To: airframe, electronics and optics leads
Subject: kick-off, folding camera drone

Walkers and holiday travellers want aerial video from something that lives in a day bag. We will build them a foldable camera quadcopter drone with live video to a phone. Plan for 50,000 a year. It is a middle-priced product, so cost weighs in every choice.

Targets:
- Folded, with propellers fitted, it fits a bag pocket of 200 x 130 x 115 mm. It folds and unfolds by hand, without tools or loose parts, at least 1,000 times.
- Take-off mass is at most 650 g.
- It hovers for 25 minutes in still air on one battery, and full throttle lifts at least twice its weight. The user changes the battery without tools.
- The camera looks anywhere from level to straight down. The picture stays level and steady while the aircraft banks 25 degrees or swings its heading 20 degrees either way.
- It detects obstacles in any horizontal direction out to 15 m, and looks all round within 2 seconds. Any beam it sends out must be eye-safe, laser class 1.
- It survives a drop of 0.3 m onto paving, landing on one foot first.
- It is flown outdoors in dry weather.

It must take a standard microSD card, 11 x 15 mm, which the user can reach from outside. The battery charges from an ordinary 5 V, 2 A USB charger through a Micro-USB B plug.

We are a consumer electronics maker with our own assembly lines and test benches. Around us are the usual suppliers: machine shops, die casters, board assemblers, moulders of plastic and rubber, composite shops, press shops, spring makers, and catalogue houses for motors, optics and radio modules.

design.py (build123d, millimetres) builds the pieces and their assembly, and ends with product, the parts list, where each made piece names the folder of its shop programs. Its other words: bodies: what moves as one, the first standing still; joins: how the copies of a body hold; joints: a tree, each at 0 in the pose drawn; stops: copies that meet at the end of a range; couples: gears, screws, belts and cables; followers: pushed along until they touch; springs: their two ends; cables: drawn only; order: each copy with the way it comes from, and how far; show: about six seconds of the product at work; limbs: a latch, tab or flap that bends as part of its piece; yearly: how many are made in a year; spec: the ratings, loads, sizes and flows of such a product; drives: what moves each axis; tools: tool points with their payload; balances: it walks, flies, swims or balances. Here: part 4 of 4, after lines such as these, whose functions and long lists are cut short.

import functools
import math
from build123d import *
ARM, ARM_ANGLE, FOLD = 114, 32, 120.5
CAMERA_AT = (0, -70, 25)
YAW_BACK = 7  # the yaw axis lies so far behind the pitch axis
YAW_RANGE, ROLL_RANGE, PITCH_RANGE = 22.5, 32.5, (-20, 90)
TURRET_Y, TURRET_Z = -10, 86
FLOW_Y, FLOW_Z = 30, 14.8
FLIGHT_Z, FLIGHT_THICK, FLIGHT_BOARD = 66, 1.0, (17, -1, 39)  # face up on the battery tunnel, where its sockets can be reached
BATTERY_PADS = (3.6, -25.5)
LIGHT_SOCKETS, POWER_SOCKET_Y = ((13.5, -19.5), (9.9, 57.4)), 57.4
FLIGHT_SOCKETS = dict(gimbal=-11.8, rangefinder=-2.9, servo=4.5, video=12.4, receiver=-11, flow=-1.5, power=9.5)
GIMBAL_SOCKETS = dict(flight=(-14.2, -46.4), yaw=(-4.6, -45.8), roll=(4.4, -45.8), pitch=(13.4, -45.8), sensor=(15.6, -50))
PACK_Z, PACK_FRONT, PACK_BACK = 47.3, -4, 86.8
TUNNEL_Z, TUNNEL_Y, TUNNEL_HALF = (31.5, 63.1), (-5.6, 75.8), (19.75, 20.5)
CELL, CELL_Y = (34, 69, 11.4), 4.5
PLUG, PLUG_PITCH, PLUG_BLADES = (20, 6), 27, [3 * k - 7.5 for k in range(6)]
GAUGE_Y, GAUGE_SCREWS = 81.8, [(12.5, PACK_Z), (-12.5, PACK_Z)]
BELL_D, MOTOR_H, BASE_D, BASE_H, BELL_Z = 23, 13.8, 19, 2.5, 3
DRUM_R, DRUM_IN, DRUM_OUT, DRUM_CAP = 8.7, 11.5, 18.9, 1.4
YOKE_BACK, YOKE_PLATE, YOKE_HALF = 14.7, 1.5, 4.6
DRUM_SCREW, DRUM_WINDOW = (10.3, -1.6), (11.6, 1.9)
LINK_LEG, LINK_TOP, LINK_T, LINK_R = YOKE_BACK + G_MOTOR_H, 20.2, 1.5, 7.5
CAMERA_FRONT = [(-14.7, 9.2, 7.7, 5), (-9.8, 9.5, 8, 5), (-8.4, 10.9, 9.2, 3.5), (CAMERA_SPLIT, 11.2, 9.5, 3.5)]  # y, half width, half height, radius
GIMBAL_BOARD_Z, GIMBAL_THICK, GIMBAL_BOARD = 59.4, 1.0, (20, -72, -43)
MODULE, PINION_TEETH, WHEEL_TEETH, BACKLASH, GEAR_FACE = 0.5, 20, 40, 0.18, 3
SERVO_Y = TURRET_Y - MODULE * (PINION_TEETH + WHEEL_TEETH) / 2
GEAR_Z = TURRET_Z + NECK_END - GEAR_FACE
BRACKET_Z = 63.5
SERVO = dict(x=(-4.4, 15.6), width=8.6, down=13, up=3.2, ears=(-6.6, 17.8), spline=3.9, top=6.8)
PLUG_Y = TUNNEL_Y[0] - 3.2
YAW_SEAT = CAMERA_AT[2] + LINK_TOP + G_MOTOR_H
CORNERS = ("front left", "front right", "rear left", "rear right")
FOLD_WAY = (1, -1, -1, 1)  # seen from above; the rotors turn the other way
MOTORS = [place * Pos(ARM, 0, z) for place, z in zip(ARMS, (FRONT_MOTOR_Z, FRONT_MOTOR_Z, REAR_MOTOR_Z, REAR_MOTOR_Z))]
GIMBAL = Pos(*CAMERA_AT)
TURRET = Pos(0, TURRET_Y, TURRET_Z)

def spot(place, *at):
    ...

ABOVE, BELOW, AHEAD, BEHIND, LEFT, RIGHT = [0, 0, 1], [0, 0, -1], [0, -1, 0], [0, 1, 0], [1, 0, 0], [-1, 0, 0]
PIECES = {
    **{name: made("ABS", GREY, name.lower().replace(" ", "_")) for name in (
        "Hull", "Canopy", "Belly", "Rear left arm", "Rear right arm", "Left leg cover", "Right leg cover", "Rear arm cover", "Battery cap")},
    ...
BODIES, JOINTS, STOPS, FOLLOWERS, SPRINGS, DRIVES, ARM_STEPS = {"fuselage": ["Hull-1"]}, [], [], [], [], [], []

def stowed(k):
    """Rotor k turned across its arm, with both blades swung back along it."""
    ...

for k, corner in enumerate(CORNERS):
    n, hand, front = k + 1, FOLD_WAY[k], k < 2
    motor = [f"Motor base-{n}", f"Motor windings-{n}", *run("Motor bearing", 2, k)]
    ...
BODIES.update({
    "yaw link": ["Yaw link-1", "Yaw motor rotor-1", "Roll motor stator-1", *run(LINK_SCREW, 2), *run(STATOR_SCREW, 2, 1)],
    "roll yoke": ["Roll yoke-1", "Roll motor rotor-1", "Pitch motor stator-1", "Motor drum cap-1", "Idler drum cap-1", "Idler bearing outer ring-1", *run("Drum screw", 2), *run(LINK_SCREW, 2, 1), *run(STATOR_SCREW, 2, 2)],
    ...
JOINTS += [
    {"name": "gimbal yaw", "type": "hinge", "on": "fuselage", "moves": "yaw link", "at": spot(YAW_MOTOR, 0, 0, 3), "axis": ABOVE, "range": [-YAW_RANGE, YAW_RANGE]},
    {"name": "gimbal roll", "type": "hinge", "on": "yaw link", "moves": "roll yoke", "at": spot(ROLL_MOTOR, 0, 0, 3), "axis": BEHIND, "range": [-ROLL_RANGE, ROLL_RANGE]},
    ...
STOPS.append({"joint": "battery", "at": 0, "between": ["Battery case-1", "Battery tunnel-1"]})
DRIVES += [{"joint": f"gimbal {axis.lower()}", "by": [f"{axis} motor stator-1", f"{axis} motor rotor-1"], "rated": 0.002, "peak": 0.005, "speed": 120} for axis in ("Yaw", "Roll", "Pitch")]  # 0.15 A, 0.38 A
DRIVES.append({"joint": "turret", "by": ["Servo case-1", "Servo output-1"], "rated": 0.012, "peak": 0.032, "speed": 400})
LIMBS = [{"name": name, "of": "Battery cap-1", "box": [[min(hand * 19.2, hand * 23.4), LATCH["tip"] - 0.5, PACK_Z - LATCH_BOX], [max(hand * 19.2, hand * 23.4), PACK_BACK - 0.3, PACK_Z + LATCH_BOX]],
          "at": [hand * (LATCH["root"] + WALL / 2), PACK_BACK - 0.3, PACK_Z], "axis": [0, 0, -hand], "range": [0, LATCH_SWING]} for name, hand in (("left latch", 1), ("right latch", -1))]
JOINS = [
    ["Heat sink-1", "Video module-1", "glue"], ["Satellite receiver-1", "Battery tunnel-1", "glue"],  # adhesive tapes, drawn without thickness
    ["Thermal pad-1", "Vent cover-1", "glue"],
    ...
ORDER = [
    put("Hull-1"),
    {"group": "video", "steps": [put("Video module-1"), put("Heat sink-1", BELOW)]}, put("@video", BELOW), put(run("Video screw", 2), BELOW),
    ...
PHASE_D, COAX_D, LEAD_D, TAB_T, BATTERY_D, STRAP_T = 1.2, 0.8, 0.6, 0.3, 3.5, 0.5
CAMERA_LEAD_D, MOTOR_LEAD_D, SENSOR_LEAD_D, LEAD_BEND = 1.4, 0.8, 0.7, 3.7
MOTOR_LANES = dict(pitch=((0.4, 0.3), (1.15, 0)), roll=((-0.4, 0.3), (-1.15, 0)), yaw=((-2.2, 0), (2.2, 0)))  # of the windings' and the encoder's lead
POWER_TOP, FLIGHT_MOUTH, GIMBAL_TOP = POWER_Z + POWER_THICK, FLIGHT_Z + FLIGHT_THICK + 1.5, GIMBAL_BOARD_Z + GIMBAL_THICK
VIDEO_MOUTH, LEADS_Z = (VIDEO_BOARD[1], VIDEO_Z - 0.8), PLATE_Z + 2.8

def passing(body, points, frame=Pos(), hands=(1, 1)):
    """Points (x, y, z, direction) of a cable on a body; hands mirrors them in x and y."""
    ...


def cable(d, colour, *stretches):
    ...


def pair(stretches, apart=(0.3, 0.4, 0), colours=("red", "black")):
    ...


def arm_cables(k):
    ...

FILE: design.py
def gimbal_lead(d, first, lane, end):
    """A round lead from one of the gimbal's links, through the hollow shafts that follow, in which it twists. lane is its place in a bore: across, and toward the inside of the bend."""
    (across, inside), bend, (window_y, window_z) = lane, max(3.1 * d, LEAD_BEND), DRUM_WINDOW
    groove, back, leg, under = DRUM_OUT - 0.75, YOKE_BACK - YOKE_PLATE - 1.1, LINK_LEG - 0.9, LINK_TOP - LINK_T - 0.9
    links = [
        ("camera", [(5.2, -1, across, LEFT), (9, -0.7, across, LEFT)]),
        ("roll yoke", [(groove - bend, -0.7, across, LEFT), (groove, bend - 0.7, across, BEHIND), (groove, window_y - bend, across + 0.5, (0, 1, 0.3)), (groove - bend, window_y, window_z + across, RIGHT),
                       (bend - 0.4, back, 0.6, (-1, 0, -0.25)), (-0.4, back + bend, -0.8 * across, BEHIND)]),
        ("yaw link", [(across, LINK_LEG + 0.4, bend, ABOVE), (across, leg, under - bend, ABOVE), (across, leg - bend, under, AHEAD), (across, YAW_BACK + inside + bend, under, AHEAD), (across, YAW_BACK + inside, under + bend, ABOVE)]),
        ("fuselage", [(across, YAW_BACK + inside, LEADS_Z - bend - CAMERA_AT[2], ABOVE), (across, YAW_BACK + inside + bend, LEADS_Z - CAMERA_AT[2], BEHIND)]),
    ][first:]
    on_yaw_stator = [(across, YAW_BACK + inside, YAW_SEAT - CAMERA_AT[2], ABOVE)]
    links[0] = links[0][0], on_yaw_stator * (first == 3) + links[0][1][first == 1:]
    return cable(d, "black", *[passing(body, points, GIMBAL) for body, points in links], passing("fuselage", end))


def gimbal_socket(name, aside=0.0):
    """From under the gimbal board, round its rear edge and down into an upright socket."""
    (x, y), bend = GIMBAL_SOCKETS[name], 4.4
    x, edge, mouth = x + aside, GIMBAL_BOARD[2] + 0.8, GIMBAL_TOP + 2.3
    return [(x, edge, LEADS_Z, BEHIND), (x, edge + bend, LEADS_Z + bend, ABOVE), (x, edge + bend, mouth, ABOVE), (x, (edge + bend + y) / 2, mouth + bend, AHEAD), (x, y, mouth, BELOW)]


def from_flight(name):
    """Where a lead leaves its socket on the flight board."""
    edge, heading = (FLIGHT_BOARD[2], BEHIND) if name in ("power", "receiver", "flow") else (FLIGHT_BOARD[1], AHEAD)
    return FLIGHT_SOCKETS[name], edge, FLIGHT_MOUTH - 0.6 * (name == "flow"), heading  # the flow camera's socket is of a lower series


def to_video(x):
    y, z = VIDEO_MOUTH
    return [(x, y - 4.6, z + 4.6, BELOW), (x, y, z, BEHIND)]


def ribbon(*points):
    return pair([passing("fuselage", points)], (0.2, 0.3, 0.1))


def strap(colour, under, y, end):
    """A flat lead of the pack; the two lie one on the other under the cells, so that their fields cancel at the compass."""
    z = PACK_Z - CELL[2] - under
    return cable(STRAP_T, colour, passing("battery", [(13, GAUGE_Y - 1, z + 2, AHEAD), (13, 73, z, AHEAD), (13, 2.4, z, AHEAD), (13, y, z + 2.4 - y, ABOVE), *end]))


CABLES = [
    *[each for k in range(4) for each in arm_cables(k)],
    *[cable(BATTERY_D, colour, passing("fuselage", [(BATTERY_PADS[0], PLUG_Y - 3, PACK_Z, AHEAD), (*BATTERY_PADS, 34, BELOW), (*BATTERY_PADS, POWER_TOP, BELOW)], hands=(hand, 1))) for colour, hand in (("red", 1), ("black", -1))],
    strap("red", 0.4, 0, [(PLUG[0] / 2, 0, PACK_Z, RIGHT)]),
    strap("black", 1, -0.6, [(10, -0.6, PACK_Z - 7, RIGHT), (-0.5, -0.6, PACK_Z - 7, RIGHT), (-4.5, -0.6, PACK_Z - PLUG[1] / 2, ABOVE)]),
    *[cable(TAB_T, "grey", passing("battery", [(x, y, PACK_Z + up * CELL[2] / 2, BEHIND) for y in (CELL_Y + CELL[1], GAUGE_Y - 1)])) for x in (13.5, -13.5) for up in (1, -1)],  # cell tabs
    *ribbon(from_flight("power"), (15, 42.5, 68.2, LEFT), (20.9, 44, 62.5, BELOW), (20.9, 47, 33, BELOW), (16.5, 49, 29, RIGHT), (4.5, 55, 28.5, (-1, 0.6, 0)), (0, POWER_SOCKET_Y, POWER_TOP + 4.2, BELOW)),
    *ribbon(from_flight("receiver"), (-15.5, 49, 66.5, BEHIND), (-11, 53.5, TUNNEL_Z[1] + 2.4, LEFT)),
    *ribbon(from_flight("flow"), (-6, 42.5, 66.5, RIGHT), (-17, 42.5, 66, RIGHT), (-20.9, 43, 62, BELOW), (-20.9, 47, 19.8, BELOW), (-18, 47, 16.8, LEFT), (-7, 47, 16.8, LEFT), (0, 40.5, 16.6, AHEAD), (0, FLOW_Y + 6, FLOW_Z + 1.7, AHEAD)),
    *ribbon(from_flight("video"), (15, -5.5, 67, (0.5, -0.7, -0.5)), (16, -11.5, 58, BELOW), (15, -16, 42, (-0.3, -0.4, -1)), (6, -31, 29.5, (-0.6, -0.7, -0.3)), *to_video(2.5)),
    *ribbon(from_flight("gimbal"), (-16, -12, 66, (0, -1, -0.5)), (-17, -25, 55, AHEAD), (GIMBAL_SOCKETS["flight"][0], GIMBAL_BOARD[2], GIMBAL_TOP + 1.5, AHEAD)),
    # the turret's two leads hang in loops, long enough to be plugged in with the canopy lifted
    *pair([passing("fuselage", [from_flight("servo"), (3.8, -8.5, 63, BELOW), (8.5, -14.5, 47, (0.2, -0.3, -1)), (13.5, -18, 33, (1, -0.6, 0)), (18.4, -23, 42, ABOVE), (18.4, SERVO_Y, 50, ABOVE),
                                (SERVO["x"][1], SERVO_Y, 53.4, RIGHT)])], (0.2, 0.3, 0), ("brown", "red", "orange")),
    *pair([passing("fuselage", [from_flight("rangefinder"), (-3.5, -8.5, 63, BELOW), (-11, -14, 48, (-0.2, -0.2, -1)), (-11, -18, 34, AHEAD), (-8, -20, 44, (0.2, 0.2, 1)), (0, TURRET_Y - 1, BRACKET_Z - 1, ABOVE), (0, TURRET_Y, GEAR_Z, ABOVE)]),
           passing("turret head", [(0, 0, -4, ABOVE), (0, -0.4, 1.6, ABOVE), (0, -3.4, 4.6, AHEAD)], TURRET)], (0.32, 0, 0)),
    gimbal_lead(CAMERA_LEAD_D, 0, (0, -0.85), [(-1.5, -44, LEADS_Z, BEHIND), (-1.5, -38.5, 51.5, BELOW), *to_video(-1.5)]),
    gimbal_lead(SENSOR_LEAD_D, 0, (0, 1.05), gimbal_socket("sensor")),
    *[gimbal_lead(MOTOR_LEAD_D, first, lane, gimbal_socket(axis, aside)) for first, (axis, lanes) in enumerate(MOTOR_LANES.items(), 1) for lane, aside in zip(lanes, (-1.2, 1.2))],
]


def flying(turns):
    return {f"{corner} rotor": -hand * 360 * turns for corner, hand in zip(CORNERS, FOLD_WAY)}


product = {
    "name": "Foldable camera quadcopter drone",
    "yearly": 50000,
    "pieces": PIECES,
    "bodies": BODIES,
    "joins": JOINS,
    "joints": JOINTS,
    "stops": STOPS,
    "followers": FOLLOWERS,
    "springs": SPRINGS,
    "limbs": LIMBS,
    "couples": [{"follows": "servo", "drive": "turret", "ratio": -PINION_TEETH / WHEEL_TEETH, "between": ["Servo wheel-1", "Turret pinion-1"]}],
    "drives": DRIVES,
    "tools": [{"on": "Camera glass-1", "at": spot(GIMBAL, 0, CAMERA_FRONT[0][0], 0), "payload_kg": 0}],  # it carries nothing but its camera
    "balances": True,
    "cables": CABLES,
    "order": ORDER,
    "show": [
        {"move": {**flying(2), "turret": 90, "gimbal yaw": YAW_RANGE}, "seconds": 1, "steady": True},
        {"move": {**flying(4), "turret": -120, "gimbal yaw": -YAW_RANGE, "gimbal pitch": 30}, "seconds": 1, "steady": True},
        {"move": {**flying(6), "turret": 120, "gimbal yaw": 0, "gimbal pitch": PITCH_RANGE[1]}, "seconds": 1, "steady": True},
        {"move": {**flying(8), "turret": 0, "gimbal pitch": 0, "gimbal roll": 25}, "seconds": 1, "steady": True},
        {"move": {**{name: angle + flying(9).get(name, 0) for k in range(4) for name, angle in stowed(k).items()}, "gimbal roll": 0}, "seconds": 0.8},
        {"move": {f"{corner} fold": FOLD for corner in CORNERS[2:]}, "seconds": 0.8},
        {"move": {f"{corner} fold": FOLD for corner in CORNERS[:2]}, "seconds": 0.8},
    ],
    "spec": {"grams": 550, "volts": 7.6, "watts": 60, "run_hours": 0.42, "use": "outdoor",
             "loads": [{"on": f"Motor base-{n}", "newtons": 3.8, "way": ABOVE, "at": spot(MOTORS[n - 1], 0, 0, BASE_H)} for n in (1, 3)]},  # full thrust
}
